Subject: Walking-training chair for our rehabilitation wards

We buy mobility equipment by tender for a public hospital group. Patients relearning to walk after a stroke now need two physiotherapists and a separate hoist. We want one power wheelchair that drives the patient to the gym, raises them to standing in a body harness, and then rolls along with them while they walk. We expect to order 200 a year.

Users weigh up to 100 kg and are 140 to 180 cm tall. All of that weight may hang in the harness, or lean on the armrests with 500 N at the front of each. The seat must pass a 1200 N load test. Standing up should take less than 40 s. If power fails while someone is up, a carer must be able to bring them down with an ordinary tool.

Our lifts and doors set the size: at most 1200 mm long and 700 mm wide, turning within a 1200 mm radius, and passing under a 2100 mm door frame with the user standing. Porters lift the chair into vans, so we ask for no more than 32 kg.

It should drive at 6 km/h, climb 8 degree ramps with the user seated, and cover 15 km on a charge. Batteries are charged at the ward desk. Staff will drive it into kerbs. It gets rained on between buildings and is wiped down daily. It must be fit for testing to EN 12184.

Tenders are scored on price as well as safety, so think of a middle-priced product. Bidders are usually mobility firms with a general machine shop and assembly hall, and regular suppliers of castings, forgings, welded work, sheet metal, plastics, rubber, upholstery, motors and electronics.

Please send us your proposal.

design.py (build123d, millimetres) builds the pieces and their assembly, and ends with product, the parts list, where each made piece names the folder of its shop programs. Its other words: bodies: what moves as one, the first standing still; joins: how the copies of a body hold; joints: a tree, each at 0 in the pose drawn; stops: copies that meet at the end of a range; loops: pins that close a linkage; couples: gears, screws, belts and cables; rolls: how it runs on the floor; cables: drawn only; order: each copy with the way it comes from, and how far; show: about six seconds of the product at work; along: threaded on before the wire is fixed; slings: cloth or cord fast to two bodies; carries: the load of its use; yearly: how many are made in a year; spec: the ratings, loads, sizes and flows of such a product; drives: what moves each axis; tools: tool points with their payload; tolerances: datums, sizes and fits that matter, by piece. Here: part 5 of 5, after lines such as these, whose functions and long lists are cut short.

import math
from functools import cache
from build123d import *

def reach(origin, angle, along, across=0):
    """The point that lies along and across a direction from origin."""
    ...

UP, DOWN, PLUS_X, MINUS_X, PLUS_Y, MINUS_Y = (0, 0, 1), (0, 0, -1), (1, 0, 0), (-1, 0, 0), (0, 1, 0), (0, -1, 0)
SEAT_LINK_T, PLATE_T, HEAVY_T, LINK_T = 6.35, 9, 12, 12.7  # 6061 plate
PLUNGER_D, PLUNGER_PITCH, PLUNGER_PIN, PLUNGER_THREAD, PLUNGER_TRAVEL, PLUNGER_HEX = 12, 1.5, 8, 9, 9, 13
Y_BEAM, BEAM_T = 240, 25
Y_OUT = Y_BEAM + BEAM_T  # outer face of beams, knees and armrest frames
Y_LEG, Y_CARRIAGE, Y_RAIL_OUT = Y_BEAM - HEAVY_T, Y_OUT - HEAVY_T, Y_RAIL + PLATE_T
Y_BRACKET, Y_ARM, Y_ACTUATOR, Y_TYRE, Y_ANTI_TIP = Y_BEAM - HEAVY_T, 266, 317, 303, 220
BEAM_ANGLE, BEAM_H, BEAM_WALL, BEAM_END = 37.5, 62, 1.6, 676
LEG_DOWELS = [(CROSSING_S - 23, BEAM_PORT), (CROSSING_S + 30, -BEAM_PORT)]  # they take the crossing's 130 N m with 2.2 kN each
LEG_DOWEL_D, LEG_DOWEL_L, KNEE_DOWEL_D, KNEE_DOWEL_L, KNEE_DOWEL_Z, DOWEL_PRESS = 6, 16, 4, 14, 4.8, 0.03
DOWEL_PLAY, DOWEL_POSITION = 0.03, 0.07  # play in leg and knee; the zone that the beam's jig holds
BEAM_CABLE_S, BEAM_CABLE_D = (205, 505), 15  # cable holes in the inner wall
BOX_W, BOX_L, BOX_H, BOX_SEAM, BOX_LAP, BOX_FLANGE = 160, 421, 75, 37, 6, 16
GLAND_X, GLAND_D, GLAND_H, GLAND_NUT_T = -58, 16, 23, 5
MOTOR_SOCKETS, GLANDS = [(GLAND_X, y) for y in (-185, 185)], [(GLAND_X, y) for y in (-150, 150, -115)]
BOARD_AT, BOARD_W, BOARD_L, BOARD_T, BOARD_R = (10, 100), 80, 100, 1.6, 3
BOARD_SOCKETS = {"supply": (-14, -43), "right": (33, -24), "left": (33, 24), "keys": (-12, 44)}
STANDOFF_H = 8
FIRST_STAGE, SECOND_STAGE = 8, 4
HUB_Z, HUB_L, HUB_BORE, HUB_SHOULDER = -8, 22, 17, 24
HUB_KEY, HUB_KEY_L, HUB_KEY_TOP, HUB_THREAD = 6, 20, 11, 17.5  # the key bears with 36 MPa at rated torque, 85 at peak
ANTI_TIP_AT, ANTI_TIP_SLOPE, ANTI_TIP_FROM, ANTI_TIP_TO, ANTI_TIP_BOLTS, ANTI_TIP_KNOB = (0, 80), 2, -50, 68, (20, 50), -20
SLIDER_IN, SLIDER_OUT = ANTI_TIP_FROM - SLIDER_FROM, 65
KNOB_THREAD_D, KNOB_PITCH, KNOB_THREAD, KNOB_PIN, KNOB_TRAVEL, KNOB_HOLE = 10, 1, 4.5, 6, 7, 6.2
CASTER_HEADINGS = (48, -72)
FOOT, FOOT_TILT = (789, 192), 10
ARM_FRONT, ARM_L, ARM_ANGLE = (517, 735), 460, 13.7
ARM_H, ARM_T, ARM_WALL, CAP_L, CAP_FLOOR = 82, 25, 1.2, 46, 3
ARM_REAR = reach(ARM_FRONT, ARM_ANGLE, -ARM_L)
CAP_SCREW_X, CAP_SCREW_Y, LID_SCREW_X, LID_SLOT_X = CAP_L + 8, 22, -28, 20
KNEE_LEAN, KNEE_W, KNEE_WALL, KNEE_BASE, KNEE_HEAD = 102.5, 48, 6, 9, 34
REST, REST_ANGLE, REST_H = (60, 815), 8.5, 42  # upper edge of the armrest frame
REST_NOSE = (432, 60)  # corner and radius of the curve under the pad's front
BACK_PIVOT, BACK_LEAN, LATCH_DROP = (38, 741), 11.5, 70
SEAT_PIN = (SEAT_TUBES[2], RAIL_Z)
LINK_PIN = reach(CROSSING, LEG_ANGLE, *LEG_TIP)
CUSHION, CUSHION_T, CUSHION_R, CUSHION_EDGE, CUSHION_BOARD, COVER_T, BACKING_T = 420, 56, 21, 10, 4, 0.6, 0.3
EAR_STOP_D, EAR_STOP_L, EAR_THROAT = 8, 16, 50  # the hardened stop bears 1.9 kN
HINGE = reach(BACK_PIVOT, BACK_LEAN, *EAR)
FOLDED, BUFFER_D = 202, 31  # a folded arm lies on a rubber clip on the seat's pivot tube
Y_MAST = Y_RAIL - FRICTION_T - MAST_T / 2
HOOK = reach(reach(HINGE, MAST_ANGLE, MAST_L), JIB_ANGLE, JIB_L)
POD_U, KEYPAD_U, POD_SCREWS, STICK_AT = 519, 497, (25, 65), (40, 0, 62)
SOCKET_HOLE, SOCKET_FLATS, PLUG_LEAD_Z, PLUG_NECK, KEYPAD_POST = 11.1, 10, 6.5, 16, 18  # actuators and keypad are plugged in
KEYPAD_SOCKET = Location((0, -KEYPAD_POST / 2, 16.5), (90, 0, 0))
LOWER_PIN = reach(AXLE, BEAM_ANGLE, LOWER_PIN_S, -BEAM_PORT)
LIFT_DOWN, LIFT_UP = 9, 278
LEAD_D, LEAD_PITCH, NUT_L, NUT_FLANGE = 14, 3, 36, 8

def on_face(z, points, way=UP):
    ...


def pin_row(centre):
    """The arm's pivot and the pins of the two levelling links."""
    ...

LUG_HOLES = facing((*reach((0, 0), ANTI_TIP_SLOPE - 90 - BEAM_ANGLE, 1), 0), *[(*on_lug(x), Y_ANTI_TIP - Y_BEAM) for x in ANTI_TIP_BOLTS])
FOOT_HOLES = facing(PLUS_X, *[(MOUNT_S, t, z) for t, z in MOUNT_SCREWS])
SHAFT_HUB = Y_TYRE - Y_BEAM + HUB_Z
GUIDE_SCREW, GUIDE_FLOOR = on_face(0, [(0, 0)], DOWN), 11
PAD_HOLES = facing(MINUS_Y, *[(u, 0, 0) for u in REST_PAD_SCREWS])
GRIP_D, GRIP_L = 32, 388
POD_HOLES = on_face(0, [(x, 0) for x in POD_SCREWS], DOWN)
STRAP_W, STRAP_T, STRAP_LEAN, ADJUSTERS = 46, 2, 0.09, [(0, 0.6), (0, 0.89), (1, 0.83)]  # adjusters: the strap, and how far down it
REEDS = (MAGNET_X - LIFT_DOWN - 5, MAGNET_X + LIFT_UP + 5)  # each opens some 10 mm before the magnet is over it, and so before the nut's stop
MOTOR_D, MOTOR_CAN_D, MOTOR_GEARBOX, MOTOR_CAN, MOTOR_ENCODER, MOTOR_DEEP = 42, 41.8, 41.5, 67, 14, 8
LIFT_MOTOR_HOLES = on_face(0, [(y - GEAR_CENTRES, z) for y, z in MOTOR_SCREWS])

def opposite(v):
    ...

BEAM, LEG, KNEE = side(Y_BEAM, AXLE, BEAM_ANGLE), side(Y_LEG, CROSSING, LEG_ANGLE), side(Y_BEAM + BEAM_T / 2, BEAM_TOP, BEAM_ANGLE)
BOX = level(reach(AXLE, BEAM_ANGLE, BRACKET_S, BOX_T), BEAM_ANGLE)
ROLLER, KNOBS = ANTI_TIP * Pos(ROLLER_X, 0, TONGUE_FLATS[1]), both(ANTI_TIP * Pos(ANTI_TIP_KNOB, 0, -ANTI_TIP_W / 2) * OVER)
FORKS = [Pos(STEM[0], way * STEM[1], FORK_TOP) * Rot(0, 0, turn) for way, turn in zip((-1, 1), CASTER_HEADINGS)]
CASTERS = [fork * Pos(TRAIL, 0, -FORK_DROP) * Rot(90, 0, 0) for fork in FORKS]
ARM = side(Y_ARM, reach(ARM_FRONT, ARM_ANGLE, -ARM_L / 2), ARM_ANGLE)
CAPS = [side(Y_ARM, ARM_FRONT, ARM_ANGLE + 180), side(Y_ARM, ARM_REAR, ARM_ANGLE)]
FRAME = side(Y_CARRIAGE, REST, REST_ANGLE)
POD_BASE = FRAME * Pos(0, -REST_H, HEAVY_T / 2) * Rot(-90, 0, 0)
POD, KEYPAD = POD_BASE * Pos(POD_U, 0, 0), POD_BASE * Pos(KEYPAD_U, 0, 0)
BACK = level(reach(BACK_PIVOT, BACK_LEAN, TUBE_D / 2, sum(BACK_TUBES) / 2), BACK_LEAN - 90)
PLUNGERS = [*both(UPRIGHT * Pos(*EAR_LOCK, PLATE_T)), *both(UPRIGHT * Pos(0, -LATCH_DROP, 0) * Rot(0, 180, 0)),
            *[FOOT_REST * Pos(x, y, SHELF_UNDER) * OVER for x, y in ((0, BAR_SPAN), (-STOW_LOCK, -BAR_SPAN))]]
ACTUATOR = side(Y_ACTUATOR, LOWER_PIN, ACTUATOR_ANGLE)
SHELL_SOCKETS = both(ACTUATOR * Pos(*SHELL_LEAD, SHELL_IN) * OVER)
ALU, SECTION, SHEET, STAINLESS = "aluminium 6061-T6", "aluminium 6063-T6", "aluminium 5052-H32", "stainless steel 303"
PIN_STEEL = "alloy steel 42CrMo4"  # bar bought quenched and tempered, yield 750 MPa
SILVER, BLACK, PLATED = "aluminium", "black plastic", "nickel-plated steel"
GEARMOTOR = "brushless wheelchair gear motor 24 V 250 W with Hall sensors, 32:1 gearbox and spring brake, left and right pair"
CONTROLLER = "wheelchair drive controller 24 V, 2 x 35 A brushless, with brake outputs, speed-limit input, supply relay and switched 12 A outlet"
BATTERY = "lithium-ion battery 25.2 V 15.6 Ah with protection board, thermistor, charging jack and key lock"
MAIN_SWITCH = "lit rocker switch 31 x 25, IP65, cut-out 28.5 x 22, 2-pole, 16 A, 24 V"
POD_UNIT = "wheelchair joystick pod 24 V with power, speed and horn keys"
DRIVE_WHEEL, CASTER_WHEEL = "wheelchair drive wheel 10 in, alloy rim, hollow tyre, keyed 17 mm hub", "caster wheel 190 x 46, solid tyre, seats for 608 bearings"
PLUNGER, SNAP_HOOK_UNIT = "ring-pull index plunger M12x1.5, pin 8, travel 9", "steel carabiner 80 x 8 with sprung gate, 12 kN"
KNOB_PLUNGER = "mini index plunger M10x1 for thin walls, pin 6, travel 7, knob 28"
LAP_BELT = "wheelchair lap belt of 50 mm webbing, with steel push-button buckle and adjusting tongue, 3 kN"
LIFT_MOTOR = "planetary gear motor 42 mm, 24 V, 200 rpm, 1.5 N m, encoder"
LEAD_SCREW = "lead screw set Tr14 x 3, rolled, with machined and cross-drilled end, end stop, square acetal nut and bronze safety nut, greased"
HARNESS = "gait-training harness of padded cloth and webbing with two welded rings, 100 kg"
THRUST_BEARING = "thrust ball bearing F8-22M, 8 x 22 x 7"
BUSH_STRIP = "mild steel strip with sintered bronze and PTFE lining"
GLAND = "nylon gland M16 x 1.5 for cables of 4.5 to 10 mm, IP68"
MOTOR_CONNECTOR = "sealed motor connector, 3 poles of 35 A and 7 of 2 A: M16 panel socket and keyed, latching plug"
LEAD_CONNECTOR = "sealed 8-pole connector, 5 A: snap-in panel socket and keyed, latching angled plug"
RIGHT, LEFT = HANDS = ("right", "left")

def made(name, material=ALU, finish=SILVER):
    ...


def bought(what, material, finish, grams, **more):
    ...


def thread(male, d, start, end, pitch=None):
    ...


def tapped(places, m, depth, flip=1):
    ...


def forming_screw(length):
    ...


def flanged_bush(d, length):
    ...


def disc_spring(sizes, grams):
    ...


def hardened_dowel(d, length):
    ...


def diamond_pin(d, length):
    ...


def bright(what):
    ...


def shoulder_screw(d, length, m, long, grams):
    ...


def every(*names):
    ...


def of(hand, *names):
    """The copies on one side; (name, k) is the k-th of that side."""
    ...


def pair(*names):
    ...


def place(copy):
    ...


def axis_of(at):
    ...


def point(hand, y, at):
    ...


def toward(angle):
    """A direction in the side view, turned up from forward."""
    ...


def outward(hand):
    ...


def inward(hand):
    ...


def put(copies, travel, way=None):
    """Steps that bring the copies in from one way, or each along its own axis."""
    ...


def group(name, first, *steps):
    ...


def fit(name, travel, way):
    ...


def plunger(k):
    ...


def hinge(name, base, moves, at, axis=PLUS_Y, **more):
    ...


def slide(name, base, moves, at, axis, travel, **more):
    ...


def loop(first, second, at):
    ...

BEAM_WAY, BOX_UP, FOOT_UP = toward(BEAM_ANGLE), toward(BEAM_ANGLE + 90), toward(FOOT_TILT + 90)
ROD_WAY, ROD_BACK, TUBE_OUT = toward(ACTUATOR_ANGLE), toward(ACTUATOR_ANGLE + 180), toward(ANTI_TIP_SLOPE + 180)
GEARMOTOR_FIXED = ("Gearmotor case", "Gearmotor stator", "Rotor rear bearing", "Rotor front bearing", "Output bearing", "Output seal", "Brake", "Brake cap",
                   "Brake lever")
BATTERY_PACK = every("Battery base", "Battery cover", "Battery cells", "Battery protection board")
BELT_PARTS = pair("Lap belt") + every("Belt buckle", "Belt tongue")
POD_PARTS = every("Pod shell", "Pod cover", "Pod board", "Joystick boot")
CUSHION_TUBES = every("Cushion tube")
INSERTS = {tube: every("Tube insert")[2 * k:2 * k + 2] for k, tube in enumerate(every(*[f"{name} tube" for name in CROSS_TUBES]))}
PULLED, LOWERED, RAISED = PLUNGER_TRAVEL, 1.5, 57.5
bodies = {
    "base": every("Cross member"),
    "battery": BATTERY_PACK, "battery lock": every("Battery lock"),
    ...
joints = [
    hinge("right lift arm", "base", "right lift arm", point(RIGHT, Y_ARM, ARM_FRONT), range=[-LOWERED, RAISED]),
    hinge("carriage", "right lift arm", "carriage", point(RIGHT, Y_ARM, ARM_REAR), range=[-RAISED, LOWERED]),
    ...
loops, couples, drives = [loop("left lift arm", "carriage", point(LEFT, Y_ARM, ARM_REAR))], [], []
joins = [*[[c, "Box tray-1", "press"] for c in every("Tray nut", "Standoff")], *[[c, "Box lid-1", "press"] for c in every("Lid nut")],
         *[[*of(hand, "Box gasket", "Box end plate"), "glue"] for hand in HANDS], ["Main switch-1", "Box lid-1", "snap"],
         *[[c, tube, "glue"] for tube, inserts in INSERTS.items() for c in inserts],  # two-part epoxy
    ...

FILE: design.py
for n, hand in enumerate(HANDS):
    def mine(*names):
        return of(hand, *names)

    def one(name):
        return of(hand, name)[0]

    bodies |= {
        f"{hand} wheel": mine("Gearmotor output", "Drive rim", "Drive tyre", "Hub cap", "Hub washer", "Hub nut"),
        f"{hand} layshaft": mine("Gearmotor layshaft"), f"{hand} rotor": mine("Gearmotor rotor"), f"{hand} roller": mine("Roller"),
        f"{hand} anti-tip": mine("Anti-tip tube", "Tube plug", "Roller tongue", "Tongue pin", "Roller sleeve", "Roller washer", "Roller bolt", "Roller nut"),
        f"{hand} knob": mine("Anti-tip knob"),
        f"{hand} fork": mine("Caster fork", "Caster stem", "Crown washer", "Stem nut", "Stem sleeve", "Stem washer", "Stem screw", "Stem bearing inner ring",
                             "Hub bearing inner ring", "Axle spacer", "Axle sleeve", "Axle bolt", "Axle nut"),
        f"{hand} caster": mine("Caster rim", "Caster tyre", "Hub bearing outer ring"),
        f"{hand} footplate": mine("Footplate"),
        f"{hand} lift arm": mine("Arm tube", "Arm cap", "Arm cap lid", "Arm inner screw", "Arm outer screw", "Arm lid screw", "Link guide", "Link guide screw"),
        f"{hand} upper link": mine(("Levelling link", 0), ("Link bush", 0), ("Link bush", 1)),
        f"{hand} lower link": mine(("Levelling link", 1), ("Link bush", 2), ("Link bush", 3)),
        f"{hand} seat link": mine("Seat link", "Seat link upper bush", "Seat link lower bush"),
        f"{hand} overhead arm": mine("Overhead arm", "Overhead bush", "Hinge spring"),
        f"{hand} hook": mine("Snap hook", "Snap hook gate", "Harness ring") + (every("Harness", "Harness adjuster") if hand == RIGHT else []),
        f"{hand} actuator": mine("Gear case", "Gear case bush", "Thrust bearing housing washer", "Gear plate", "Gear plate screw",
                                 "Lift motor screw", "Screw bearing outer ring", "Lift gearbox", "Lift motor", "Outer tube", "Outer tube screw",
                                 "Tube collar", "Limit switch", "Actuator shell", "Actuator cover", "Shell screw", "Cover screw", "Hole plug",
                                 "Crank plug", "Actuator socket", "Actuator plug"),
        f"{hand} lead screw": mine("Lead screw", "Screw bearing inner ring", "Thrust bearing shaft washer", "Screw gear", "Screw gear pin"),
        f"{hand} lift motor": mine("Lift motor shaft", "Motor gear", "Gear set screw"),
        f"{hand} rod": mine("Lead nut", "Safety nut", "Nut magnet", "Inner tube", "Lead nut screw", "Rod head", "Rod head pin", "Rod head cap"),
    }
    joints += [
        *[hinge(f"{hand} {name}", "base", f"{hand} {name}", place(one(copy)).position)
          for name, copy in (("wheel", "Drive rim"), ("layshaft", "Gearmotor layshaft"), ("rotor", "Gearmotor rotor"))],
        slide(f"{hand} knob", "base", f"{hand} knob", KNOBS[n].position, inward(hand), [0, KNOB_TRAVEL], holds_by=mine("Knob body", "Anti-tip knob")),
        slide(f"{hand} anti-tip", "base", f"{hand} anti-tip", point(hand, Y_ANTI_TIP, ANTI_TIP_AT), TUBE_OUT, [-SLIDER_IN, ANTI_TIP_TO - ANTI_TIP_FROM],
              comes_out=True, after={f"{hand} knob": KNOB_TRAVEL}),
        hinge(f"{hand} roller", f"{hand} anti-tip", f"{hand} roller", place(one("Roller")).position),
        hinge(f"{hand} swivel", "base", f"{hand} fork", FORKS[n].position, UP),
        hinge(f"{hand} caster", f"{hand} fork", f"{hand} caster", CASTERS[n].position, axis_of(CASTERS[n])),
        hinge(f"{hand} footplate", "base", f"{hand} footplate", place(one("Footplate")).position, toward(FOOT_TILT + 180 * n), range=[0, 90],
              holds_by=mine("Footplate spring", "Footplate")),
        *[hinge(f"{hand} {name}", "base", f"{hand} {name}", point(hand, Y_ARM, p), range=[-LOWERED, RAISED])
          for name, p in zip(("upper link", "lower link"), pin_row(ARM_FRONT)[1:])],
        hinge(f"{hand} seat link", "base", f"{hand} seat link", point(hand, Y_BEAM, LINK_PIN), range=[-5, 137]),
        hinge(f"{hand} overhead arm", "backrest", f"{hand} overhead arm", point(hand, Y_MAST, HINGE), MINUS_Y, range=[0, FOLDED],
              after={f"{hand} overhead pin": PULLED}, holds_by=mine("Hinge spring", "Hinge sleeve")),
        hinge(f"{hand} hook", f"{hand} overhead arm", f"{hand} hook", point(hand, Y_MAST, HOOK), slack=True),
        hinge(f"{hand} actuator", "base", f"{hand} actuator", point(hand, Y_ACTUATOR, LOWER_PIN), range=[-1, 33]),
        slide(f"{hand} lift", f"{hand} actuator", f"{hand} rod", point(hand, Y_ACTUATOR, LOWER_PIN), ROD_WAY, [-LIFT_DOWN, LIFT_UP]),
        *[hinge(f"{hand} {name}", f"{hand} actuator", f"{hand} {name}", place(gear).position, ROD_WAY)
          for name, gear in zip(("lead screw", "lift motor"), mine("Screw gear", "Motor gear"))],
    ]
    loops += [*[loop(f"{hand} {name}", "carriage", point(hand, Y_ARM, p)) for name, p in zip(("upper link", "lower link"), pin_row(ARM_REAR)[1:])],
              loop(f"{hand} seat link", "seat", point(hand, Y_BEAM, SEAT_PIN)), loop(f"{hand} rod", "carriage", point(hand, Y_ACTUATOR, BACK_PIVOT))]
    couples += [
        {"follows": f"{hand} layshaft", "drive": f"{hand} wheel", "ratio": -SECOND_STAGE, "between": mine("Gearmotor layshaft", "Gearmotor output"), "unit": True},
        {"follows": f"{hand} rotor", "drive": f"{hand} layshaft", "ratio": -FIRST_STAGE, "between": mine("Gearmotor rotor", "Gearmotor layshaft"), "unit": True},
        {"follows": f"{hand} lead screw", "drive": f"{hand} lift", "ratio": -360 / LEAD_PITCH, "between": mine("Lead screw", "Lead nut"), "unit": True},
        {"follows": f"{hand} lift motor", "drive": f"{hand} lead screw", "ratio": -1, "between": mine("Motor gear", "Screw gear")},
    ]
    # Wheel: 250 W at 125 rpm, 6 km/h. Lift: 1.5 N m at about 170 rpm on the Tr14 x 3, 33 s for the stroke; 100 kg in the harness ask 980 N.
    # The screw locks itself down to a friction of 0.075; at 0.05 it turns back with 0.15 N m, which the drag of the 27:1 gear motor holds.
    drives += [{"joint": f"{hand} wheel", "by": mine("Gearmotor stator", "Gearmotor rotor"), "rated": 19, "peak": 45, "speed": 750, "brake": True},
               {"joint": f"{hand} lift", "by": mine("Lift gearbox", "Lift motor shaft"), "rated": 1100, "peak": 1800, "speed": 8.5, "brake": False}]
    joins += [[a, one(b), "press"] for name, b in (
        ("Hub cap", "Drive rim"), ("Stem bearing outer ring", "Caster arm"), ("Stem cap", "Caster arm"), ("Hub bearing outer ring", "Caster rim"),
        ("Foot block dowel", "Foot block"), ("Bar stop", "Foot block"), ("Footplate pin", "Foot block"), ("Seat bush", "Seat rail"),
        ("Seat link upper bush", "Seat link"), ("Seat link lower bush", "Seat link"), ("Back bush", "Upright"), ("Back stop", "Upright"),
        ("Overhead stop", "Upright"), ("Overhead bush", "Overhead arm"), ("Gear case bush", "Gear case"), ("Leg dowel", "Beam"), ("Knee dowel", "Beam"),
        ("Leg diamond pin", "Beam"), ("Knee diamond pin", "Beam"), ("Tube plug", "Anti-tip tube"), ("Tongue pin", "Roller tongue"),
        ("Screw gear pin", "Screw gear"), ("Nut magnet", "Lead nut"), ("Rod head pin", "Inner tube"), ("Rod head cap", "Rod head")) for a in mine(name)]
    joins += [[bush, mine("Levelling link")[k // 2], "press"] for k, bush in enumerate(mine("Link bush"))]
    joins += [[pin, mine("Knee", "Armrest frame")[k // 2], "press"] for k, pin in enumerate(mine("Link pin"))]
    # Every screw that goes into metal without a lock nut is set in thread-locker; only those of the pivots and of what turns are listed
    joins += [[a, one(b), "glue"] for name, b in (
        ("Gear set screw", "Motor gear"), ("Knee link screw", "Knee"), *[(("Carriage link nut", k), ("Carriage link screw", k)) for k in (0, 1)],
        *[(("Eye screw", k), ("Actuator pin", k)) for k in (0, 1)],
        (("Arm pivot screw", 0), "Knee"), (("Arm pivot screw", 1), "Armrest frame"), ("Seat link screw", "Leg"), ("Stem screw", "Caster stem"),
        ("Lower pin screw", ("Actuator pin", 0)), ("Back pivot screw", ("Actuator pin", 1))) for a in mine(name)]
    joins += [[*mine("Hinge screw", "Hinge sleeve"), "glue"], [one("Hinge sleeve"), "Top tube-1", "glue"], [one("Seat pin screw"), INSERTS[CUSHION_TUBES[2]][n], "glue"],
              [*mine("Screw bearing outer ring", "Gear plate"), "glue"], [*mine("Actuator socket", "Actuator shell"), "snap"]]
    joins += [[*mine("Reflector", "Caster arm"), "glue"], [*mine("Tube collar", "Outer tube"), "glue"],
              *[[c, one("Outer tube"), "glue"] for c in mine("Limit switch")],
              *[[c, one("Beam"), "snap"] for c in mine("Cable bush")], [*mine("Hole plug", "Actuator cover"), "snap"],
              [*mine("Crank plug", "Actuator shell"), "snap"], [*mine("Harness ring", "Snap hook"), "linked"]]


# ---------------------------------------------------------------- order of assembly
def side_frame(hand):
    def mine(*names):
        return of(hand, *names)

    return group(f"{hand} side", mine("Beam"), put(mine("Cable bush", "Leg dowel", "Leg diamond pin", "Knee dowel", "Knee diamond pin"), 15),
                 put(mine("Drive mount"), 30, toward(BEAM_ANGLE + 180)), put(mine("Mount screw"), 40),
                 group(f"{hand} knee", mine("Knee"), put(mine("Link pin")[:2], 15)), fit(f"{hand} knee", 30, BEAM_WAY), put(mine("Knee screw"), 90),
                 put(mine("Leg", "Box bracket"), 30, inward(hand)), put(mine("Leg screw", "Bracket screw"), 35),
                 group(f"{hand} caster arm", mine("Caster arm"), put(mine("Reflector"), 20, [0.7, 0.7 * outward(hand)[1], 0]),
                       put(mine(("Stem bearing outer ring", 0), ("Stem bearing inner ring", 0)), 15),
                       put(mine("Stem sleeve"), 80), put(mine(("Stem bearing outer ring", 1), ("Stem bearing inner ring", 1)), 35)),
                 fit(f"{hand} caster arm", 30, outward(hand)), put(mine("Caster arm screw"), 35),
                 group(f"{hand} foot block", mine("Foot block"), put(mine("Foot block dowel"), 15, outward(hand)), put(mine("Bar stop"), 25)),
                 fit(f"{hand} foot block", 20, inward(hand)), put(mine("Foot block screw"), 40))


def running_gear(hand):
    def mine(*names):
        return of(hand, *names)

    fork = axis_of(CASTERS[HANDS.index(hand)])
    return [*put(mine(*GEARMOTOR_FIXED, "Gearmotor rotor", "Gearmotor layshaft", "Gearmotor output"), 40, toward(BEAM_ANGLE + 180)),
            *[{"put": mine(("Gearmotor screw", k), ("Gearmotor screw", k + 2)), "path": [[28 * v for v in BEAM_WAY], [100 * v for v in way]]}
              for k, way in enumerate((inward(hand), outward(hand)))],
            *put(mine("Anti-tip arm"), 30, DOWN), *put(mine("Anti-tip screw"), 50),
            *group(f"{hand} anti-tip", mine("Anti-tip tube"),
                   *[put(mine(name), 70) for name in ("Tube plug", "Roller tongue", "Tongue pin", "Roller sleeve", "Roller", "Roller washer", "Roller bolt",
                                                      "Roller nut")]),
            *fit(f"{hand} anti-tip", 130, TUBE_OUT), *put(mine("Knob body", "Anti-tip knob"), 20),
            *put(mine("Drive rim", "Drive tyre"), 60), *put(mine("Hub washer"), 40), *put(mine("Hub nut"), 40), *put(mine("Hub cap"), 20),
            *group(f"{hand} fork", mine("Caster fork"), put(mine("Caster stem"), 35), put(mine("Crown washer"), 30), put(mine("Stem nut"), 30)),
            *fit(f"{hand} fork", 85, DOWN), *put(mine("Stem washer"), 20), *put(mine("Stem screw"), 30), *put(mine("Stem cap"), 15),
            *group(f"{hand} caster", mine("Caster rim", "Caster tyre"), put(mine(("Hub bearing outer ring", 1), ("Hub bearing inner ring", 1)), 15),
                   put(mine("Axle sleeve"), 50),
                   put(mine(("Hub bearing outer ring", 0), ("Hub bearing inner ring", 0)), 15), put(mine("Axle spacer"), 15)),
            *fit(f"{hand} caster", 140, DOWN), *put(mine("Axle bolt"), 90), *put(mine("Axle nut"), 20, fork)]


def lift_arm(hand):
    def mine(*names):
        return of(hand, *names)

    ways, steps = (toward(ARM_ANGLE), toward(ARM_ANGLE + 180)), []
    for k, bar in enumerate(mine("Levelling link")):
        steps += [group(f"{hand} link {k + 1}", [bar], put(mine(("Link bush", 2 * k), ("Link bush", 2 * k + 1)), 15)),
                  fit(f"{hand} link {k + 1}", ARM_L, ways[0])]
    return [*group(f"{hand} arm", mine("Arm tube"), put(mine("Link guide"), ARM_L / 2, ways[0]), put(mine("Link guide screw"), 15), *steps,
                   *[put([cap], 110, way) for cap, way in zip(mine("Arm cap"), ways)], put(mine("Arm inner screw"), 15)),
            *fit(f"{hand} arm", 30, outward(hand)), *put(mine("Arm pivot screw", "Knee link screw", "Carriage link screw"), 50),
            {"put": mine("Carriage link nut"), "path": [[15 * v for v in inward(hand)], [110, 0, 0]]},
            *[{"put": [lid], "path": [[15 * v for v in way], [20 * v for v in outward(hand)]]} for lid, way in zip(mine("Arm cap lid"), ways)],
            *put(mine("Arm outer screw", "Arm lid screw"), 15)]


def actuator(hand):
    def mine(*names):
        return of(hand, *names)

    return [*group(f"{hand} gear plate", mine("Gear plate"),
                   put(mine("Screw bearing outer ring", "Screw bearing inner ring"), 15, ROD_BACK),
                   put(mine("Lift gearbox", "Lift motor", "Lift motor shaft"), 30, ROD_WAY), put(mine("Lift motor screw"), 20),
                   group(f"{hand} lead screw", mine("Lead screw", "Lead nut", "Safety nut"), put(mine("Nut magnet"), 10)), fit(f"{hand} lead screw", 60, ROD_WAY),
                   put(mine("Screw gear"), 25, ROD_BACK), put(mine("Screw gear pin"), 22), put(mine("Motor gear"), 25, ROD_BACK), put(mine("Gear set screw"), 15)),
            *group(f"{hand} actuator", mine("Gear case"), put(mine(("Gear case bush", 0)), 20, inward(hand)), put(mine(("Gear case bush", 1)), 25, outward(hand)),
                   put(mine("Thrust bearing housing washer", "Thrust bearing shaft washer"), 30),
                   fit(f"{hand} gear plate", 30, ROD_WAY), put(mine("Gear plate screw"), 20),
                   put(mine("Inner tube"), 340, ROD_WAY), put(mine("Lead nut screw"), 12),
                   put(mine("Outer tube"), 440, ROD_WAY), put(mine("Outer tube screw"), 15), put(mine("Tube collar"), 60), put(mine("Limit switch"), 10),
                   put(mine("Rod head"), 25, ROD_WAY), put(mine("Rod head pin"), 40),
                   put(mine("Actuator shell"), 60, inward(hand)), put(mine("Shell screw"), 15), put(mine("Actuator socket"), 15),
                   put(mine("Actuator cover"), 20, outward(hand)), put(mine("Cover screw"), 30)),
            *put(mine(("Actuator pin", 0)), 35), *put(mine("Lower pin washer"), 10), *put(mine("Lower pin screw"), 25),
            *fit(f"{hand} actuator", 50, outward(hand)), *put(mine("Eye washer"), 20), *put(mine("Eye screw"), 30),
            *put(mine("Hole plug", "Crank plug", "Rod head cap"), 12), *put(mine("Actuator plug"), 10)]


def bonded(tube):
    """A cross tube takes its two inserts aside; the group goes by the tube's name."""
    return group(tube.lower(), [tube], put(INSERTS[tube], 35))


def with_inserts(tubes):
    return [f"@{tube.lower()}" for tube in tubes]


def seat_cushion():
    return [*group("seat cushion", every("Cushion board"), put(every("Tee nut"), 10), put(every("Cushion foam"), 20), put(every("Cushion cover"), 70),
                   put(["Cushion piping-1"], 15), put(every("Cushion backing"), 10, DOWN)),
            *fit("seat cushion", 30, UP), *put(every("Cushion screw"), 35)]


def back_cushion():
    return [*group("back cushion", every("Back foam"), put(every("Back cover"), 50), put(["Cushion piping-2"], 15),
                   put(every("Back cloth"), 10, toward(BACK_LEAN + 180))),
            *fit("back cushion", 30, axis_of(BACK)), {"put": every("Back strap"), "in_place": "tied"}]


def hook(hand):
    """The carabiner is turned through the arm's hole and takes the ring while its gate is open."""
    way = inward(hand)[1]
    return [{"put": of(hand, "Snap hook"), "turn": {"at": point(hand, Y_MAST, (HOOK[0], HOOK[1] - 20)), "axis": [way, 0, 0], "angle": 90},
             "path": [[0, -20 * way, 0], [0, 0, -30], [0, -60 * way, 0]]},
            {"put": of(hand, "Harness ring"), "path": [[0, 0, 28], [0, 40 * way, 0]]}, *put(of(hand, "Snap hook gate"), 20, inward(hand))]


def clinched(name, way):
    """Nuts that come into the open half of the box, and are pressed into its flanges from inside."""
    return [{"put": step["put"], "path": [[8 * v for v in step["from"]], [BOX_H * v for v in way]]} for step in put(every(name), 8)]


def for_both(steps):
    return [step for hand in HANDS for step in steps(hand)]


order = [
    {"put": every("Cross member")},
    *for_both(lambda hand: side_frame(hand) + fit(f"{hand} side", 30, outward(hand))), *put(every("Member screw"), 35),
    *for_both(running_gear),
    *group("front bar", every("Front bar"), put(every("Bar plug"), 15)),
    *put(every("Bar washer")[:1], 30), *fit("front bar", 30, FOOT_UP), *put(every("Bar sleeve"), 30), *put(every("Bar spring"), 15),
    *put(every("Bar washer")[1:], 15), *put(every("Bar pivot screw"), 45),
    *[step for k in (4, 5) for step in put(plunger(k + 1), 25, axis_of(PLUNGERS[k]))],
    *put(pair("Footplate"), 40, FOOT_UP), *put(every("Footplate spring"), 30, FOOT_UP), *put(every("Footplate pin"), 110),
    *group("tray", every("Box tray"), clinched("Tray nut", BOX_UP), put(every("Standoff"), 15, toward(BEAM_ANGLE - 90)), put(every("Gland", "Motor socket"), 12),
           put(every("Gland nut"), 12)),
    *fit("tray", 40, BOX_UP), *put(every("Tray screw"), 20),
    *put(every("Controller plate", "Controller board"), 80), *put(every("Lift board", "Fuse holder"), 80), *put(every("Board screw"), 40),
    *group("lid", every("Box lid"), clinched("Lid nut", toward(BEAM_ANGLE - 90)), put(every("Main switch", "Main switch rocker"), 35),
           put(every("Battery cradle"), 20), put(every("Cradle screw"), 25)),
    *fit("lid", 45, BOX_UP), *put(every("Box gasket"), 8), *put(every("Box end plate"), 8), *put(every("Lid screw"), 15), *put(every("Motor plug"), 10),
    *[step for tube in INSERTS for step in bonded(tube)],
    *group("seat", with_inserts(CUSHION_TUBES),
           for_both(lambda hand: group(f"{hand} rail", of(hand, "Seat rail"), put(of(hand, "Seat bush"), 15)) + fit(f"{hand} rail", 20, outward(hand))),
           put(every("Seat rail screw"), 35), seat_cushion(),
           put(every("Seat pin"), 15), put(with_inserts(every("Carriage tube")[:1]), 2 * Y_CARRIAGE + 10, MINUS_Y),
           for_both(lambda hand: group(f"{hand} seat link", of(hand, "Seat link"), put(of(hand, "Seat link upper bush", "Seat link lower bush"), 15))
                    + fit(f"{hand} seat link", 15, outward(hand))),
           put(every("Seat pin washer"), 10), put(every("Seat pin screw"), 65)),
    *fit("seat", 620, MINUS_X), *put(every("Seat link screw"), 35),
    *for_both(lambda hand: group(f"{hand} armrest", of(hand, "Armrest frame"), put(of(hand, "Latch boss"), 15), put(of(hand, "Latch boss screw"), 35),
                                 put(of(hand, "Link pin")[2:], 15), put(of(hand, "Arm pad"), 20, toward(REST_ANGLE + 90)), put(of(hand, "Arm pad screw"), 60))
              + fit(f"{hand} armrest", 40, outward(hand))),
    *put(with_inserts(every("Carriage tube")[1:]), 250, UP), *put(every("Carriage screw"), 40),
    *for_both(lift_arm),
    *group("overhead arms", every("Top tube"), put(every("Top grip"), GRIP_L + 20), put(every("Hinge sleeve"), 15),
           for_both(lambda hand: put(of(hand, "Hinge spring"), 25, outward(hand))),
           for_both(lambda hand: group(f"{hand} overhead arm", of(hand, "Overhead arm"), put(of(hand, "Overhead bush"), 15))
                    + fit(f"{hand} overhead arm", 25, outward(hand))), put(every("Hinge friction washer"), 15)),
    *for_both(lambda hand: group(f"{hand} upright", of(hand, "Upright"), put(of(hand, "Back bush", "Back stop", "Overhead stop"), 25))),
    *group("backrest", with_inserts(every("Back tube")), fit("right upright", 20, MINUS_Y), put(of(RIGHT, "Back tube screw"), 35),
           fit("overhead arms", 20, PLUS_Y), put(of(RIGHT, "Hinge screw"), 45),
           fit("left upright", 20, PLUS_Y), put(of(LEFT, "Back tube screw", "Hinge screw"), 45), back_cushion(),
           for_both(lambda hand: put(of(hand, "Back boss"), 20, outward(hand)))),
    *fit("backrest", 120, toward(130)), *put(pair(("Actuator pin", 1)), 35),
    *put(every("Back pivot washer"), 40, toward(BACK_LEAN + 180)), *put(every("Back pivot screw"), 55),
    *[step for k in range(4) for step in put(plunger(k + 1), 25, axis_of(PLUNGERS[k]))],
    *for_both(actuator),
    *put(every("Pod bracket"), 20, toward(REST_ANGLE - 90)), *put(every("Pod bracket screw")[:2], 20),
    *put(every("Lift keypad"), 60), *put(every("Keypad socket"), 15), *put(every("Keypad plug"), 15),
    *put(POD_PARTS + every("Joystick"), 30), *put(every("Pod bracket screw")[2:], 20),
    *put(BELT_PARTS, 200, toward(REST_ANGLE + 90)), *put(every("Lap belt washer"), 15), *put(every("Lap belt screw"), 20),
    {"put": every("Rail wrap"), "in_place": "tied"}, *put(every("Folding buffer"), 80, MINUS_X),
    *put(BATTERY_PACK, 380, PLUS_Y), *put(every("Battery lock"), 65),
    *for_both(hook), *put(every("Harness adjuster"), 400, PLUS_X), {"put": every("Harness"), "in_place": "threaded"},
]

# ---------------------------------------------------------------- wiring
def cable(d, finish, *runs, hand=RIGHT):
    """Each run is a body, a frame on it and points in that frame; the left side's cable mirrors the right's."""
    stops = [(body.format(hand), (frame * Pos(*p)).position) for body, frame, points in runs for p in points]
    at = [opposite(p) if hand == LEFT else p for _, p in stops]
    ways = [((at[min(k + 1, len(at) - 1)] - p) + (p - at[max(k - 1, 0)])).normalized() for k, p in enumerate(at)]
    return {"d": d, "finish": finish, "through": [[body, [round(v, 2) for v in p], [round(v, 3) for v in way]] for (body, _), p, way in zip(stops, at, ways)]}


def in_box(*points):
    return "base", BOX, points


def socket(name, above=0):
    return BOARD_AT[0] + BOARD_SOCKETS[name][0], BOARD_AT[1] + BOARD_SOCKETS[name][1], STANDOFF_H + BOARD_T + 7 + above


def through_gland(k):
    return [(*GLANDS[k], z) for z in (18, 0, -GLAND_H)]


def up_the_beam(t, inboard):
    """From a gland under the drive box, past the box bracket and through the lower hole into the beam."""
    s = BEAM_CABLE_S[0]
    return [(85, 72, 6 - inboard), (110, t + 40, -0.66 * inboard), (150, t + 12, -40), (s - 22, t, -22), (s - 9, t, -12), (s + 2, t, 1), (s + 30, t, 11)]


RED, DARK, SHEATH = "red plastic", "black plastic", "black rubber"
INTO_MOTOR_SOCKET = [(*MOTOR_SOCKETS[0], z) for z in (22, 7)]
MOTOR_LEAD = [in_box((*MOTOR_SOCKETS[0], -GLAND_H)), ("base", BEAM, [(73, 76, -60), (54, 62, -55), (46, 60, -34)])]
# The actuator's lead hangs in a loop under the beam, and comes to its angled plug 19 mm clear of the beam's outer face.
ACTUATOR_LEAD = [("base", BEAM, [*up_the_beam(-3.4, 90), (475, -3.4, 11), (503, -2, 1), (516, -8, -12), (517, -36, -17), (513, -66, -9), (508, -80, 17)]),
                 ("{} actuator", SHELL_SOCKETS[0], [(-PLUG_NECK - k, 0, PLUG_LEAD_Z) for k in (12, 0)])]
ROUND_THE_GEARS = [(-1, 49, -17), (2, 53, -9), (13, 65, -6), (34, 68.5, -8), (52, 65, -16), (61, 51, -22.4), (65, 34, -22.6)]
THROUGH_LID = [(LID_SLOT_X - 12, 1, 28.6), (LID_SLOT_X + 1, 0, 23.8), (LID_SLOT_X + 14, 0, 17.8), (CAP_L + 4, 0, 14.2), (CAP_L + 24, 0, 13.6)]
# The control cable lies flat on the rear cap's lid, 4 mm clear of the actuator's rod at full lift.
CONTROL_LEAD = [("base", BEAM, [*up_the_beam(3.4, 125), (640, 1, 12.5), (BEAM_END, 0, 12.5)]),
                ("base", KNEE, [(KNEE_BASE, 0, 0), (25, 3, 7), (36, 14, 18), (56, 56, 24), (72, 96, 36)]),
                ("right lift arm", CAPS[0], [(-10, 44, 31), (-7, 17, 31), *THROUGH_LID]),
                ("right lift arm", ARM, [(0, 0, GUIDE_FLOOR + 2.6)]),
                ("right lift arm", CAPS[1], [*THROUGH_LID[::-1], (-16, 13, 28.4), (-44, 40, 27)]),
                ("carriage", FRAME, [(-72, -108, 25), (-60, -62, 18), (-28, -33, 16), (34, -24, 16), (100, -24, 16), (207, -24, 16), (324, -24, 16), (430, -31, 17),
                                     (462, -30.5, 21)]),
                ("carriage", KEYPAD * KEYPAD_SOCKET, [(-PLUG_NECK, 0, PLUG_LEAD_Z)])]

# Rails: the battery gives 25.2 V. Through the 40 A fuse and its own relay the drive controller feeds each wheel 13 A at rated torque, and 31 A at
# peak, which comes at low speed: it draws 35 A from the battery at most. Its outlet behind that relay feeds the lift board through the 10 A fuse
# and the main switch (24 V, 5.7 A rated, 9.3 A at most). The pod's power key, under the user's hand, and the main switch's other pole each break
# the relay's coil: either cuts wheels and lift, and both spring brakes close. The lift board makes 5 V, 0.2 A for its controller, encoders and keys.
# Wheel motors, their Hall sensors and brakes: the drive controller, by one 8 mm cable each (3 x 2.5 mm2 and 7 x 0.25 mm2), plugged in under the box.
# Unless the lift board reports the seat down, the drive controller keeps to 3 km/h forward, 1 km/h in reverse and 0.4 m/s2. If the brakes then close
# in reverse, chair and user carry 5 J; it takes 14 J to tilt them past the drive axle, and 31 J past the pulled-out rollers.
# Lift motors (2.8 A rated, limited to 4.6 A), encoders and limit switches: the lift board's two bridges and inputs, by one 6 mm cable each, plugged
# into the actuator. The limit switches are normally closed: an open one, or a broken lead, blocks its bridge's input whatever the firmware does.
# The lift board's controller reads both bridges' current: on a sudden rise it stops both actuators and backs them off.
# Joystick pod and lift keypad: one 5 mm cable along the right beam, lift arm and armrest, plugged into the keypad's post.
# The cables in the frame are drawn in with their contacts crimped on, which then click into the plugs' housings in the box.
# The wires to the lid lie in loops, long enough to lay the lid beside the tray.
cables = [
    cable(4, RED, in_box((13, -196, 82), (12, -194, 64), (0, -172, 58), (-30, -140, 66), (-62, -70, 66), (-56, 10, 58), (-50, 31, 46), (-50, 32, 33))),
    cable(4, DARK, in_box((19, -196, 82), (21, -194, 64), (42, -176, 58), (68, -130, 58), (70, -50, 58), (54, -32, 58), (38, -50, 58), (36, -110, 56),
                          (28, -137, 47), (26, -142, 31))),
    cable(4, RED, in_box((-47, 40, 33), (-44, 40, 48), (-24, 24, 66), (6, -60, 64), (18, -122, 52), (18, -141, 44), (18, -143, 31))),
    cable(2.5, RED, in_box((18, -131, 31), (17, -128, 41), (8, -108, 44), (-8, -50, 42), (-38, -8, 47), (-46, 3, 42), (-46, 4, 33))),
    cable(2.5, RED, in_box((-54, 10, 33), (-56, 8, 43), (-62, -30, 46), (-70, -42, 38), (-74, -28, 32), (-72, 40, 34), (-62, 78, 37), (-60, 84.5, 50))),
    cable(2.5, RED, in_box((-50, 84.5, 50), (-47, 86, 39), (-38, 120, 38), (-34, 160, 40), (-22, 170, 42), (-16, 156, 46), (-18, 90, 40), (-8, 63, 37),
                           socket("supply", 10), socket("supply"))),
    cable(2.5, DARK, in_box(socket("supply"), socket("supply", 14), (8, 38, 38), (44, -10, 34), (44, -100, 38), (29, -128, 41), (26, -132, 31))),
    cable(3, DARK, in_box((-55, 95.5, 50), (-56, 98, 36), (-66, 92, 22), (-70, 60, 20), (-68, 0, 22), (-44, -12, 34), (0, -14, 46), (17, -26, 43), (18, -28, 31))),
    cable(4, DARK, in_box(socket("keys"), socket("keys", 20), (6, 110, 60), (22, 0, 60), (26, -27, 44), (26, -28, 31))),
    cable(8, SHEATH, in_box((-22, -137, 31), (-27, -143, 52), (-48, -172, 52), *INTO_MOTOR_SOCKET)),
    cable(8, SHEATH, in_box((-22, 33, 31), (-23, 26, 50), (-26, -10, 57), (-28, -130, 58), (-48, -176, 48), *INTO_MOTOR_SOCKET), hand=LEFT),
    *[cable(8, SHEATH, *MOTOR_LEAD, hand=hand) for hand in HANDS],
    *[cable(6, SHEATH, in_box(*[(x, way * y, z) for x, y, z in (socket(hand), socket(hand, 16))], *via, *through_gland(0)), *ACTUATOR_LEAD, hand=hand)
      for hand, way, via in ((RIGHT, 1, [(36, 54, 51), (4, -20, 54), (-36, -90, 54), (-56, -138, 42)]),
                             (LEFT, -1, [(26, -138, 50), (-8, -146, 52), (-46, -150, 44)]))],
    *[cable(3, DARK, ("{} actuator", ACTUATOR, [(1, 47, -17), (2, 50, -5), (12, 64, 3), (32, 68.5, 3), (52, 67, -6), (72, 61, -15), (91, 57.5, -18),
                                                (140, 57, -18.5), (166, 53, -20), (179, 48, -11), (177, 48, -2), (169, 48.4, 0)]), hand=hand) for hand in HANDS],
    *[cable(2, DARK, ("{} actuator", ACTUATOR, [*ROUND_THE_GEARS, *ends]), hand=hand) for hand in HANDS
      for ends in ([(70, 18, -21.5), (REEDS[0] + 8, 4, -20)], [(78, 18, -21.5), (104, 6, -20), (150, 0, -19.5), (200, 0, -19.5), (REEDS[1] - 10, 0, -19.5)])],
    cable(5, SHEATH, in_box((22, -38, 31), (20, -43, 45), (0, -62, 49), (-34, -72, 44), (-55, -102, 38), *through_gland(2)), *CONTROL_LEAD),
    cable(4, SHEATH, ("carriage", POD_BASE, [(KEYPAD_U + 8, 0, 20), (POD_U + 1, 0, 20)])),
]

product = {
    "name": "Gait-training wheelchair",
    "yearly": 200,
    "pieces": {
        # base frame
        **made("Beam right"),
        **made("Beam left"),
        **made("Leg right"),
        **made("Leg left"),
        **made("Knee right"),
        **made("Knee left"),
        **made("Box bracket"),
        **made("Cross member", SECTION, SILVER),
        **made("Drive mount"),
        "Cable bush": bought("snap bushing for a 15 mm hole in 1.6 mm metal", "PA6", BLACK, 0.2),
        "Leg screw": bright("ISO10642 M6x25"),
        "Leg dowel": hardened_dowel(LEG_DOWEL_D, LEG_DOWEL_L),
        "Leg diamond pin": diamond_pin(LEG_DOWEL_D, LEG_DOWEL_L),
        "Knee screw": bright("ISO4762 M6x25"),
        "Knee dowel": hardened_dowel(KNEE_DOWEL_D, KNEE_DOWEL_L),
        "Knee diamond pin": diamond_pin(KNEE_DOWEL_D, KNEE_DOWEL_L),
        "Bracket screw": bright("ISO10642 M6x25"),
        "Member screw": bright("ISO10642 M5x25"),
        "Mount screw": bright("ISO10642 M6x25"),
        # drive box and battery
        **made("Box tray", SHEET, SILVER),
        **made("Box lid", SHEET, SILVER),
        **made("Box end plate", SHEET, SILVER),
        **made("Box gasket", "rubber EPDM", "black rubber"),
        "Tray screw": bright("ISO7380 M5x10"),
        "Tray nut": {"bought": "CLINCH M4"},
        "Lid screw": bright("ISO7380 M4x8"),
        "Lid nut": {"bought": "CLINCH M4"},
        "Standoff": {"bought": "STANDOFF M3x8"},
        "Gland": bought(GLAND, "PA6", BLACK, 6.4, threads=[thread(True, GLAND_D, (0, 0, 0), (0, 0, -7), 1.5)]),
        "Gland nut": bought("nylon lock nut M16 x 1.5 for a cable gland", "PA6", BLACK, 1.3, threads=[thread(False, GLAND_D, (0, 0, 0), (0, 0, GLAND_NUT_T), 1.5)]),
        "Motor socket": bought(MOTOR_CONNECTOR, "PA6", BLACK, 8, threads=[thread(True, GLAND_D, (0, 0, 0), (0, 0, -7), 1.5)]),
        "Motor plug": bought(MOTOR_CONNECTOR, "PA6", BLACK, 9),
        "Controller plate": bought(CONTROLLER, "aluminium", "aluminium", 120),
        "Controller board": bought(CONTROLLER, "FR4", "green plastic", 110),
        **made("Lift board", "FR4", "green plastic"),
        "Fuse holder": bought("two-way blade fuse holder with 40 A and 10 A fuses, 32 V", "PA6", BLACK, 22),
        "Board screw": bright("ISO7380 M3x8"),
        "Main switch": bought(MAIN_SWITCH, "PA6", BLACK, 12),
        "Main switch rocker": bought(MAIN_SWITCH, "PC", "red plastic", 2),
        "Battery cradle": bought("battery rail with contact block, 40 A", "aluminium", SILVER, 150),
        "Cradle screw": bright("ISO10642 M4x16"),
        "Battery base": bought(BATTERY, "ABS", BLACK, 120),
        "Battery cover": bought(BATTERY, "ABS", BLACK, 230),
        "Battery cells": bought(BATTERY, "lithium-ion cells", "blue plastic", 1890),
        "Battery protection board": bought(BATTERY, "FR4", "green plastic", 35),
        "Battery lock": bought(BATTERY, "steel", "chrome", 14),
        # drive units
        "Gearmotor case right": bought(GEARMOTOR, "aluminium", "aluminium", 600, threads=tapped(FOOT_HOLES + LUG_HOLES, 6, 14)),
        "Gearmotor case left": bought(GEARMOTOR, "aluminium", "aluminium", 600, threads=tapped(FOOT_HOLES + LUG_HOLES, 6, 14, -1)),
        "Gearmotor stator": bought(GEARMOTOR, "electrical steel", "copper", 330),
        "Gearmotor rotor": bought(GEARMOTOR, "steel", "steel", 220),
        "Gearmotor layshaft": bought(GEARMOTOR, "steel", "steel", 110),
        "Gearmotor output": bought(GEARMOTOR, "steel", "steel", 272,
                                   threads=[thread(True, 12, (0, 0, SHAFT_HUB + HUB_L + HUB_THREAD), (0, 0, SHAFT_HUB + HUB_L - 1))]),
        "Rotor rear bearing": bought(GEARMOTOR, "steel", "steel", 19),
        "Rotor front bearing": bought(GEARMOTOR, "steel", "steel", 5),
        "Output bearing": bought(GEARMOTOR, "steel", "steel", 39),
        "Output seal": bought(GEARMOTOR, "rubber NBR", "black rubber", 3),
        "Brake": bought(GEARMOTOR, "steel", "blackened steel", 160),
        "Brake cap": bought(GEARMOTOR, "ABS", BLACK, 28),
        "Brake lever": bought(GEARMOTOR, "PA6", BLACK, 5),
        "Gearmotor screw": bright("ISO10642 M6x20"),
        "Drive rim": bought(DRIVE_WHEEL, "aluminium", "aluminium", 400, inside="black paint"),
        "Drive tyre": bought(DRIVE_WHEEL, "rubber", "black rubber", 600),
        "Hub cap": bought("push-in hub cap 50 mm", "ABS", "chrome", 9),
        "Hub washer": {"bought": "ISO7089 M12"},
        "Hub nut": {"bought": "ISO7040 M12"},
        **made("Anti-tip arm", SECTION, SILVER),
        "Anti-tip screw": bright("ISO10642 M6x16"),
        **made("Anti-tip tube"),
        "Tube plug": bought("ribbed tube end plug, for tube dia. 25 x 2", "HDPE", BLACK, 2.5),
        **made("Roller tongue"),
        "Tongue pin": bought("slotted spring pin ISO 8752 4 x 24, heavy duty, 11.24 kN", "spring steel", "oiled spring steel", 1.4),
        "Knob body": bought(KNOB_PLUNGER, "steel", "zinc steel", 10, threads=[thread(True, KNOB_THREAD_D, (0, 0, 0), (0, 0, -KNOB_THREAD), KNOB_PITCH)]),
        "Anti-tip knob": bought(KNOB_PLUNGER, "steel", BLACK, 14),
        "Roller": bought("anti-tip wheel 62 x 21, plain bore 10", "PA6", BLACK, 45),
        "Roller sleeve": bought("steel spacer sleeve 6.2 x 10 x 22", "mild steel", "zinc steel", 8),
        "Roller washer": bought("mudguard washer M6, 25 x 1.5, zinc steel", "mild steel", "zinc steel", 5.4),
        "Roller bolt": bright("ISO7380 M6x40"),
        "Roller nut": {"bought": "ISO7040 M6"},

        # casters and foot rest
        **made("Caster arm right"),
        **made("Caster arm left"),
        "Caster arm screw": bright("ISO10642 M6x25"),
        "Reflector": bought("self-adhesive amber reflector 105 x 24, curved", "acrylic", "#f0a010 plastic", 9),
        "Stem bearing outer ring": {"bought": "BEARING 6002"},
        "Stem bearing inner ring": {"bought": "BEARING 6002"},
        "Stem sleeve": bought("aluminium spacer sleeve 15.2 x 19 x 51", "aluminium", "aluminium", 14),
        **made("Caster stem", PIN_STEEL, PLATED),
        "Crown washer": {"bought": "ISO7089 M12"},
        "Stem nut": {"bought": "ISO7040 M12"},
        "Stem washer": bought("large or penny washer ISO7093 M6, 18 x 1.6, zinc steel", "mild steel", "zinc steel", 2.8),
        "Stem screw": bright("ISO7380 M6x12"),
        "Stem cap": bought("ribbed tube end plug, for tube dia. 36 x 2", "HDPE", "dark grey plastic", 4),
        **made("Caster fork", SHEET, SILVER),
        "Caster rim": bought(CASTER_WHEEL, "PA6-GF30", BLACK, 130),
        "Caster tyre": bought(CASTER_WHEEL, "rubber", "black rubber", 380),
        "Hub bearing outer ring": {"bought": "BEARING 608"},
        "Hub bearing inner ring": {"bought": "BEARING 608"},
        "Axle spacer": bought("steel spacer sleeve 8.2 x 12 x 5", "mild steel", "zinc steel", 2.4),
        "Axle sleeve": bought("steel spacer sleeve 8.2 x 12 x 32", "mild steel", "zinc steel", 15),
        "Axle bolt": bright("ISO4017 M8x80"),
        "Axle nut": {"bought": "ISO7040 M8"},
        **made("Foot block right"),
        **made("Foot block left"),
        "Foot block screw": bright("ISO10642 M6x30"),
        "Foot block dowel": {"bought": "ISO2338 5x14"},
        "Bar stop": {"bought": "ISO2338 5x20"},
        **made("Front bar", SECTION, SILVER),
        "Bar plug": bought("ribbed tube end plug, for square tube 19 x 2", "HDPE", BLACK, 1.6),
        "Bar sleeve": bought("steel spacer sleeve 6.2 x 12 x 20, outside e8", "mild steel", "zinc steel", 12.9),
        "Bar pivot screw": bright("ISO7380 M6x35"),
        "Bar washer": bought("large or penny washer ISO7093 M6, 18 x 1.6, zinc steel", "mild steel", "zinc steel", 2.8),
        "Bar spring": disc_spring("DIN 2093 C, 25 x 12.2 x 0.7, free height 1.6, 580 N at 1", 2.1),
        **made("Footplate right", "ABS", BLACK),
        **made("Footplate left", "ABS", BLACK),
        "Footplate spring": disc_spring("18 x 8.2 x 0.5, free height 1.1, 255 N at 0.7", 0.8),
        "Footplate pin": {"bought": "ISO2338 8x100"},
        # lift arms
        **made("Arm tube", SECTION, SILVER),
        **made("Arm cap", "ABS", BLACK),
        **made("Arm cap lid", "ABS", BLACK),
        "Arm inner screw": forming_screw(8),
        "Arm outer screw": forming_screw(8),
        "Arm lid screw": forming_screw(10),
        **made("Link guide", "PA12", BLACK),
        "Link guide screw": forming_screw(10),
        **made("Levelling link"),
        "Link bush": flanged_bush(12, 12),
        **made("Link pin", PIN_STEEL, PLATED),
        "Knee link screw": bright("ISO7380 M8x40"),
        "Carriage link screw": bright("ISO7380 M8x40"),
        "Carriage link nut": {"bought": "ISO4032 M8"},
        "Arm pivot screw": shoulder_screw(10, 16, 8, 13, 24),
        # carriage
        **made("Armrest frame right"),
        **made("Armrest frame left"),
        **made("Carriage tube"),
        **made("Tube insert"),
        "Carriage screw": bright("ISO10642 M6x30"),
        **made("Latch boss"),
        "Latch boss screw": bright("ISO10642 M8x25"),
        **made("Back boss"),
        "Back pivot washer": bought("large washer M8, 24 x 2, zinc steel", "mild steel", "zinc steel", 6),
        "Back pivot screw": bright("ISO4762 M8x45"),
        "Arm pad": bought("wheelchair arm pad 380 x 50, PU skin on a steel insert", "foam", "black rubber", 130, threads=tapped(PAD_HOLES, 5, 12)),
        "Arm pad screw": bright("ISO4762 M5x50"),
        "Lap belt right": bought(LAP_BELT, "fabric", "black fabric", 40),
        "Lap belt left": bought(LAP_BELT, "fabric", "black fabric", 40),
        "Belt buckle": bought(LAP_BELT, "steel", BLACK, 65),
        "Belt tongue": bought(LAP_BELT, "steel", "chrome", 35),
        "Lap belt washer": bought("mudguard washer M6, 25 x 1.5, zinc steel", "mild steel", "zinc steel", 5.4),
        "Lap belt screw": bright("ISO7380 M6x14"),
        **made("Pod bracket"),
        "Pod bracket screw": bright("ISO7380 M5x14"),
        "Pod shell": bought(POD_UNIT, "ABS", BLACK, 150, threads=tapped(POD_HOLES, 5, 10)),
        "Pod cover": bought(POD_UNIT, "ABS", BLACK, 65),
        "Pod board": bought(POD_UNIT, "FR4", "green plastic", 18),
        "Joystick": bought(POD_UNIT, "PA6", BLACK, 18),
        "Joystick boot": bought(POD_UNIT, "rubber", "black rubber", 7),
        "Lift keypad": bought("lift keypad with up and down keys and lamp, 5 V", "ABS", BLACK, 40, threads=tapped(on_face(0, [(0, 0)], DOWN), 5, 10)),
        "Keypad socket": bought(LEAD_CONNECTOR, "PA6", BLACK, 2),
        "Keypad plug": bought(LEAD_CONNECTOR, "PA6", BLACK, 4),
        "Rail wrap": bought("hook-and-loop strap, 30 mm, 60 long", "fabric", "black fabric", 1),
        "Folding buffer": bought("clip-on rubber buffer 31 x 12 for a 20 mm tube", "rubber", "black rubber", 5),
        # seat
        **made("Seat rail right"),
        **made("Seat rail left"),
        **made("Cushion tube"),
        "Seat rail screw": bright("ISO10642 M6x25"),
        **made("Seat bush", "acetal (POM)", BLACK),
        **made("Seat pin", STAINLESS, "stainless steel"),
        "Seat pin washer": bought("large or penny washer ISO7093 M6, 18 x 1.6, zinc steel", "mild steel", "zinc steel", 2.8),
        "Seat pin screw": bright("ISO4762 M6x55"),
        **made("Seat link"),
        "Seat link upper bush": flanged_bush(10, 9),
        "Seat link lower bush": flanged_bush(12, 9),
        "Seat link screw": shoulder_screw(10, 10, 8, 13, 20),
        **made("Cushion board", "plywood", "plywood"),
        **made("Cushion foam", "foam", "grey foam"),  # firm open-cell polyurethane, 150 kg/m3
        **made("Cushion cover", "fabric", "black fabric"),
        "Cushion piping": bought("upholstery piping 3 mm, 1.65 m", "fabric", "black fabric", 7),
        **made("Cushion backing", "fabric", "black fabric"),
        "Tee nut": bought("round-base tee nut M4 x 4, ribbed barrel", "mild steel", "zinc steel", 1.2, threads=tapped([Pos()], 4, CUSHION_BOARD)),
        "Cushion screw": bright("ISO7380 M4x25"),
        # backrest and overhead arms
        **made("Upright right"),
        **made("Upright left"),
        "Back tube screw": bright("ISO10642 M6x25"),
        "Back bush": flanged_bush(15, 9),
        "Back stop": {"bought": "ISO2338 5x20"},
        "Overhead stop": hardened_dowel(EAR_STOP_D, EAR_STOP_L),
        **made("Back tube"),
        **made("Back foam", "foam", "grey foam"),
        **made("Back cover", "fabric", "black fabric"),
        **made("Back cloth", "fabric", "black fabric"),
        "Back strap": bought("hook-and-loop strap, 30 mm webbing", "fabric", "black fabric", 6),
        **made("Top tube", SECTION, SILVER),
        "Top grip": bought("foam grip 32 x 388 for a 25 mm tube", "foam", "black rubber", 17),
        **made("Hinge sleeve", PIN_STEEL, PLATED),
        "Hinge screw": bright("ISO10642 M8x25"),
        **made("Overhead arm"),
        "Overhead bush": bought("wrapped composite bush 18 x 20 x 12", BUSH_STRIP, "tin-plated steel", 5.4),
        "Hinge spring": disc_spring("DIN 2093 A, 35.5 x 18.3 x 2, free height 2.8, 4400 N at 2.3", 11.4),
        "Hinge friction washer": bought("composite thrust washer 18.2 x 36 x 1", BUSH_STRIP, "tin-plated steel", 5.7),
        "Plunger body": bought(PLUNGER, "stainless steel", "stainless steel", 14,
                               threads=[thread(True, PLUNGER_D, (0, 0, 0), (0, 0, -PLUNGER_THREAD), PLUNGER_PITCH)]),
        "Plunger pin": bought(PLUNGER, "stainless steel", "stainless steel", 16),
        "Plunger ring": bought(PLUNGER, "stainless steel", "stainless steel", 2),
        "Snap hook": bought(SNAP_HOOK_UNIT, "mild steel", "zinc steel", 52),
        "Snap hook gate": bought(SNAP_HOOK_UNIT, "mild steel", "zinc steel", 15),
        "Harness ring": bought(HARNESS, "steel", "zinc steel", 22),
        "Harness": bought(HARNESS, "fabric", "black fabric", 600),
        "Harness adjuster": bought(HARNESS, "steel", "zinc steel", 6),
        # actuators
        **made("Actuator pin", PIN_STEEL, PLATED),
        "Lower pin washer": bought("large washer M8, 24 x 2, zinc steel", "mild steel", "zinc steel", 6),
        "Lower pin screw": bright("ISO7380 M8x16"),
        **made("Gear case"),
        "Gear case bush": bought("wrapped composite bush 12 x 14 x 12", BUSH_STRIP, "tin-plated steel", 3.7),
        "Eye washer": bought("large or penny washer ISO7093 M5, 15 x 1.2, zinc steel", "mild steel", "zinc steel", 1.4),
        "Eye screw": bright("ISO7380 M5x10"),
        "Thrust bearing housing washer": bought(THRUST_BEARING, "bearing steel", "steel", 7),
        "Thrust bearing shaft washer": bought(THRUST_BEARING, "bearing steel", "steel", 6),
        **made("Gear plate"),
        "Gear plate screw": bright("ISO10642 M3x14"),
        "Lift motor screw": bright("ISO10642 M4x16"),
        "Screw bearing outer ring": {"bought": "BEARING 608"},
        "Screw bearing inner ring": {"bought": "BEARING 608"},
        **made("Screw gear", "steel C45", "blackened steel"),
        "Screw gear pin": bought("slotted spring pin ISO 8752 3 x 16, heavy duty, 6.32 kN", "spring steel", "oiled spring steel", 0.5),
        **made("Motor gear", "steel C45", "blackened steel"),
        "Gear set screw": {"bought": "ISO4026 M4x6"},
        "Lift gearbox": bought(LIFT_MOTOR, "steel and zinc", "steel", 290.5, threads=tapped(LIFT_MOTOR_HOLES, 4, MOTOR_DEEP)),
        "Lift motor": bought(LIFT_MOTOR, "zinc steel", "grey zinc steel", 352),
        "Lift motor shaft": bought(LIFT_MOTOR, "steel", "steel", 11.8),
        "Lead screw": bought(LEAD_SCREW, "steel", "steel", 356),
        "Lead nut": bought(LEAD_SCREW, "acetal (POM)", "white plastic", 32),
        "Safety nut": bought(LEAD_SCREW, "bronze", "bronze", 11),
        "Nut magnet": {"bought": "MAGNET 6x3"},
        **made("Outer tube", SECTION, SILVER),
        "Outer tube screw": bright("ISO7380 M4x8"),
        **made("Tube collar", "PA12", BLACK),
        "Limit switch": bought("reed switch, flat case 20 x 8 x 3, normally closed, 24 V", "ABS", BLACK, 2),
        **made("Inner tube", SECTION, SILVER),
        "Lead nut screw": forming_screw(10),
        "Rod head pin": bought("slotted spring pin ISO 8752 4 x 32, heavy duty, 11.24 kN", "spring steel", "oiled spring steel", 1.9),
        **made("Rod head", "acetal (POM)", BLACK),
        "Rod head cap": bought("soft flush push-in plug for a 17 mm hole", "TPE", "black rubber", 0.5),
        **made("Actuator shell right", "ABS", BLACK),
        **made("Actuator shell left", "ABS", BLACK),
        **made("Actuator cover right", "ABS", BLACK),
        **made("Actuator cover left", "ABS", BLACK),
        "Shell screw": bright("ISO10642 M4x10"),
        "Cover screw": forming_screw(20),
        "Hole plug": bought("snap-in blanking cap 16 mm, low head", "PA6", BLACK, 0.7),
        "Crank plug": bought("soft pull-out blanking plug 16 mm, for walls to 3 mm", "TPE", "black rubber", 0.7),
        "Actuator socket": bought(LEAD_CONNECTOR, "PA6", BLACK, 2),
        "Actuator plug": bought(LEAD_CONNECTOR, "PA6", BLACK, 4),
    },
    "bodies": bodies, "joins": joins, "joints": joints, "loops": loops, "couples": couples, "drives": drives,
    "stops": [{"joint": f"{hand} overhead arm", "at": at, "between": of(hand, "Overhead arm", stop)}
              for hand in HANDS for at, stop in ((0, "Overhead stop"), (FOLDED, "Folding buffer"))]
             + [{"joint": "front bar", "at": at, "between": ["Front bar-1", stop]} for at, stop in zip((90, 0), every("Bar stop"))],
    "tools": [{"on": of(hand, "Overhead arm")[0], "at": point(hand, Y_MAST, HOOK), "payload_kg": 50} for hand in HANDS],
    "slings": [["Harness-1", "right hook", "left hook"]],
    "rolls": {"along": list(PLUS_X), "wheels": [[f"{hand} wheel", of(hand, "Drive tyre")[0]] for hand in HANDS]},
    "cables": cables,
    "order": order,
    "show": [{"move": {"roll": 100, "right swivel": 180 - CASTER_HEADINGS[0], "left swivel": -180 - CASTER_HEADINGS[1], "joystick.tilt": 12}, "seconds": 0.6},
             {"move": {"roll": 500, "right caster": 240, "left caster": 240}, "seconds": 0.8},
             {"move": {"joystick.tilt": 0, "right footplate": 90, "left footplate": 90, "right knob": KNOB_TRAVEL, "left knob": KNOB_TRAVEL}, "seconds": 0.5},
             {"move": {"right anti-tip": SLIDER_OUT, "left anti-tip": SLIDER_OUT}, "seconds": 0.4},
             {"move": {"right knob": 0, "left knob": 0}, "seconds": 0.2},
             {"move": {"right lift": LIFT_UP, "left lift": LIFT_UP}, "seconds": 2},
             {"move": {"bar pin": PULLED, "stow pin": PULLED}, "seconds": 0.2},
             {"move": {"front bar": 90}, "seconds": 0.5},
             {"move": {"bar pin": 0, "stow pin": 0}, "seconds": 0.2},
             {"move": {"roll": 1000, "right caster": 540, "left caster": 540, "joystick.tilt": 8}, "seconds": 1.3}],
    "tolerances": {f"Beam {hand}": {"general": "ISO 2768-mK",
                                    "features": [{"at": [*at, way * LEG_DOWEL_L / 4], "d": LEG_DOWEL_D - DOWEL_PRESS, "size": "H7", "position": DOWEL_POSITION}
                                                 for at in LEG_DOWELS]} for hand, way in zip(HANDS, (1, -1))},
    "carries": [{"on": ["Cushion cover-1"], "newtons": 1200}],
    "spec": {"size": [1050, 690, None], "grams": 32000, "volts": 25.2, "watts": 550,  # a 100 kg user, in the harness or leaning on both armrests
             "loads": [load for hand in HANDS for load in (
                 {"on": of(hand, "Overhead arm")[0], "newtons": 500, "way": [0, STRAP_LEAN * inward(hand)[1], -1], "at": point(hand, Y_MAST, HOOK)},
                 {"on": of(hand, "Armrest frame")[0], "newtons": 500, "way": list(DOWN), "at": point(hand, Y_OUT - HEAVY_T / 2, reach(REST, REST_ANGLE, REST_NOSE[0]))})]},
}
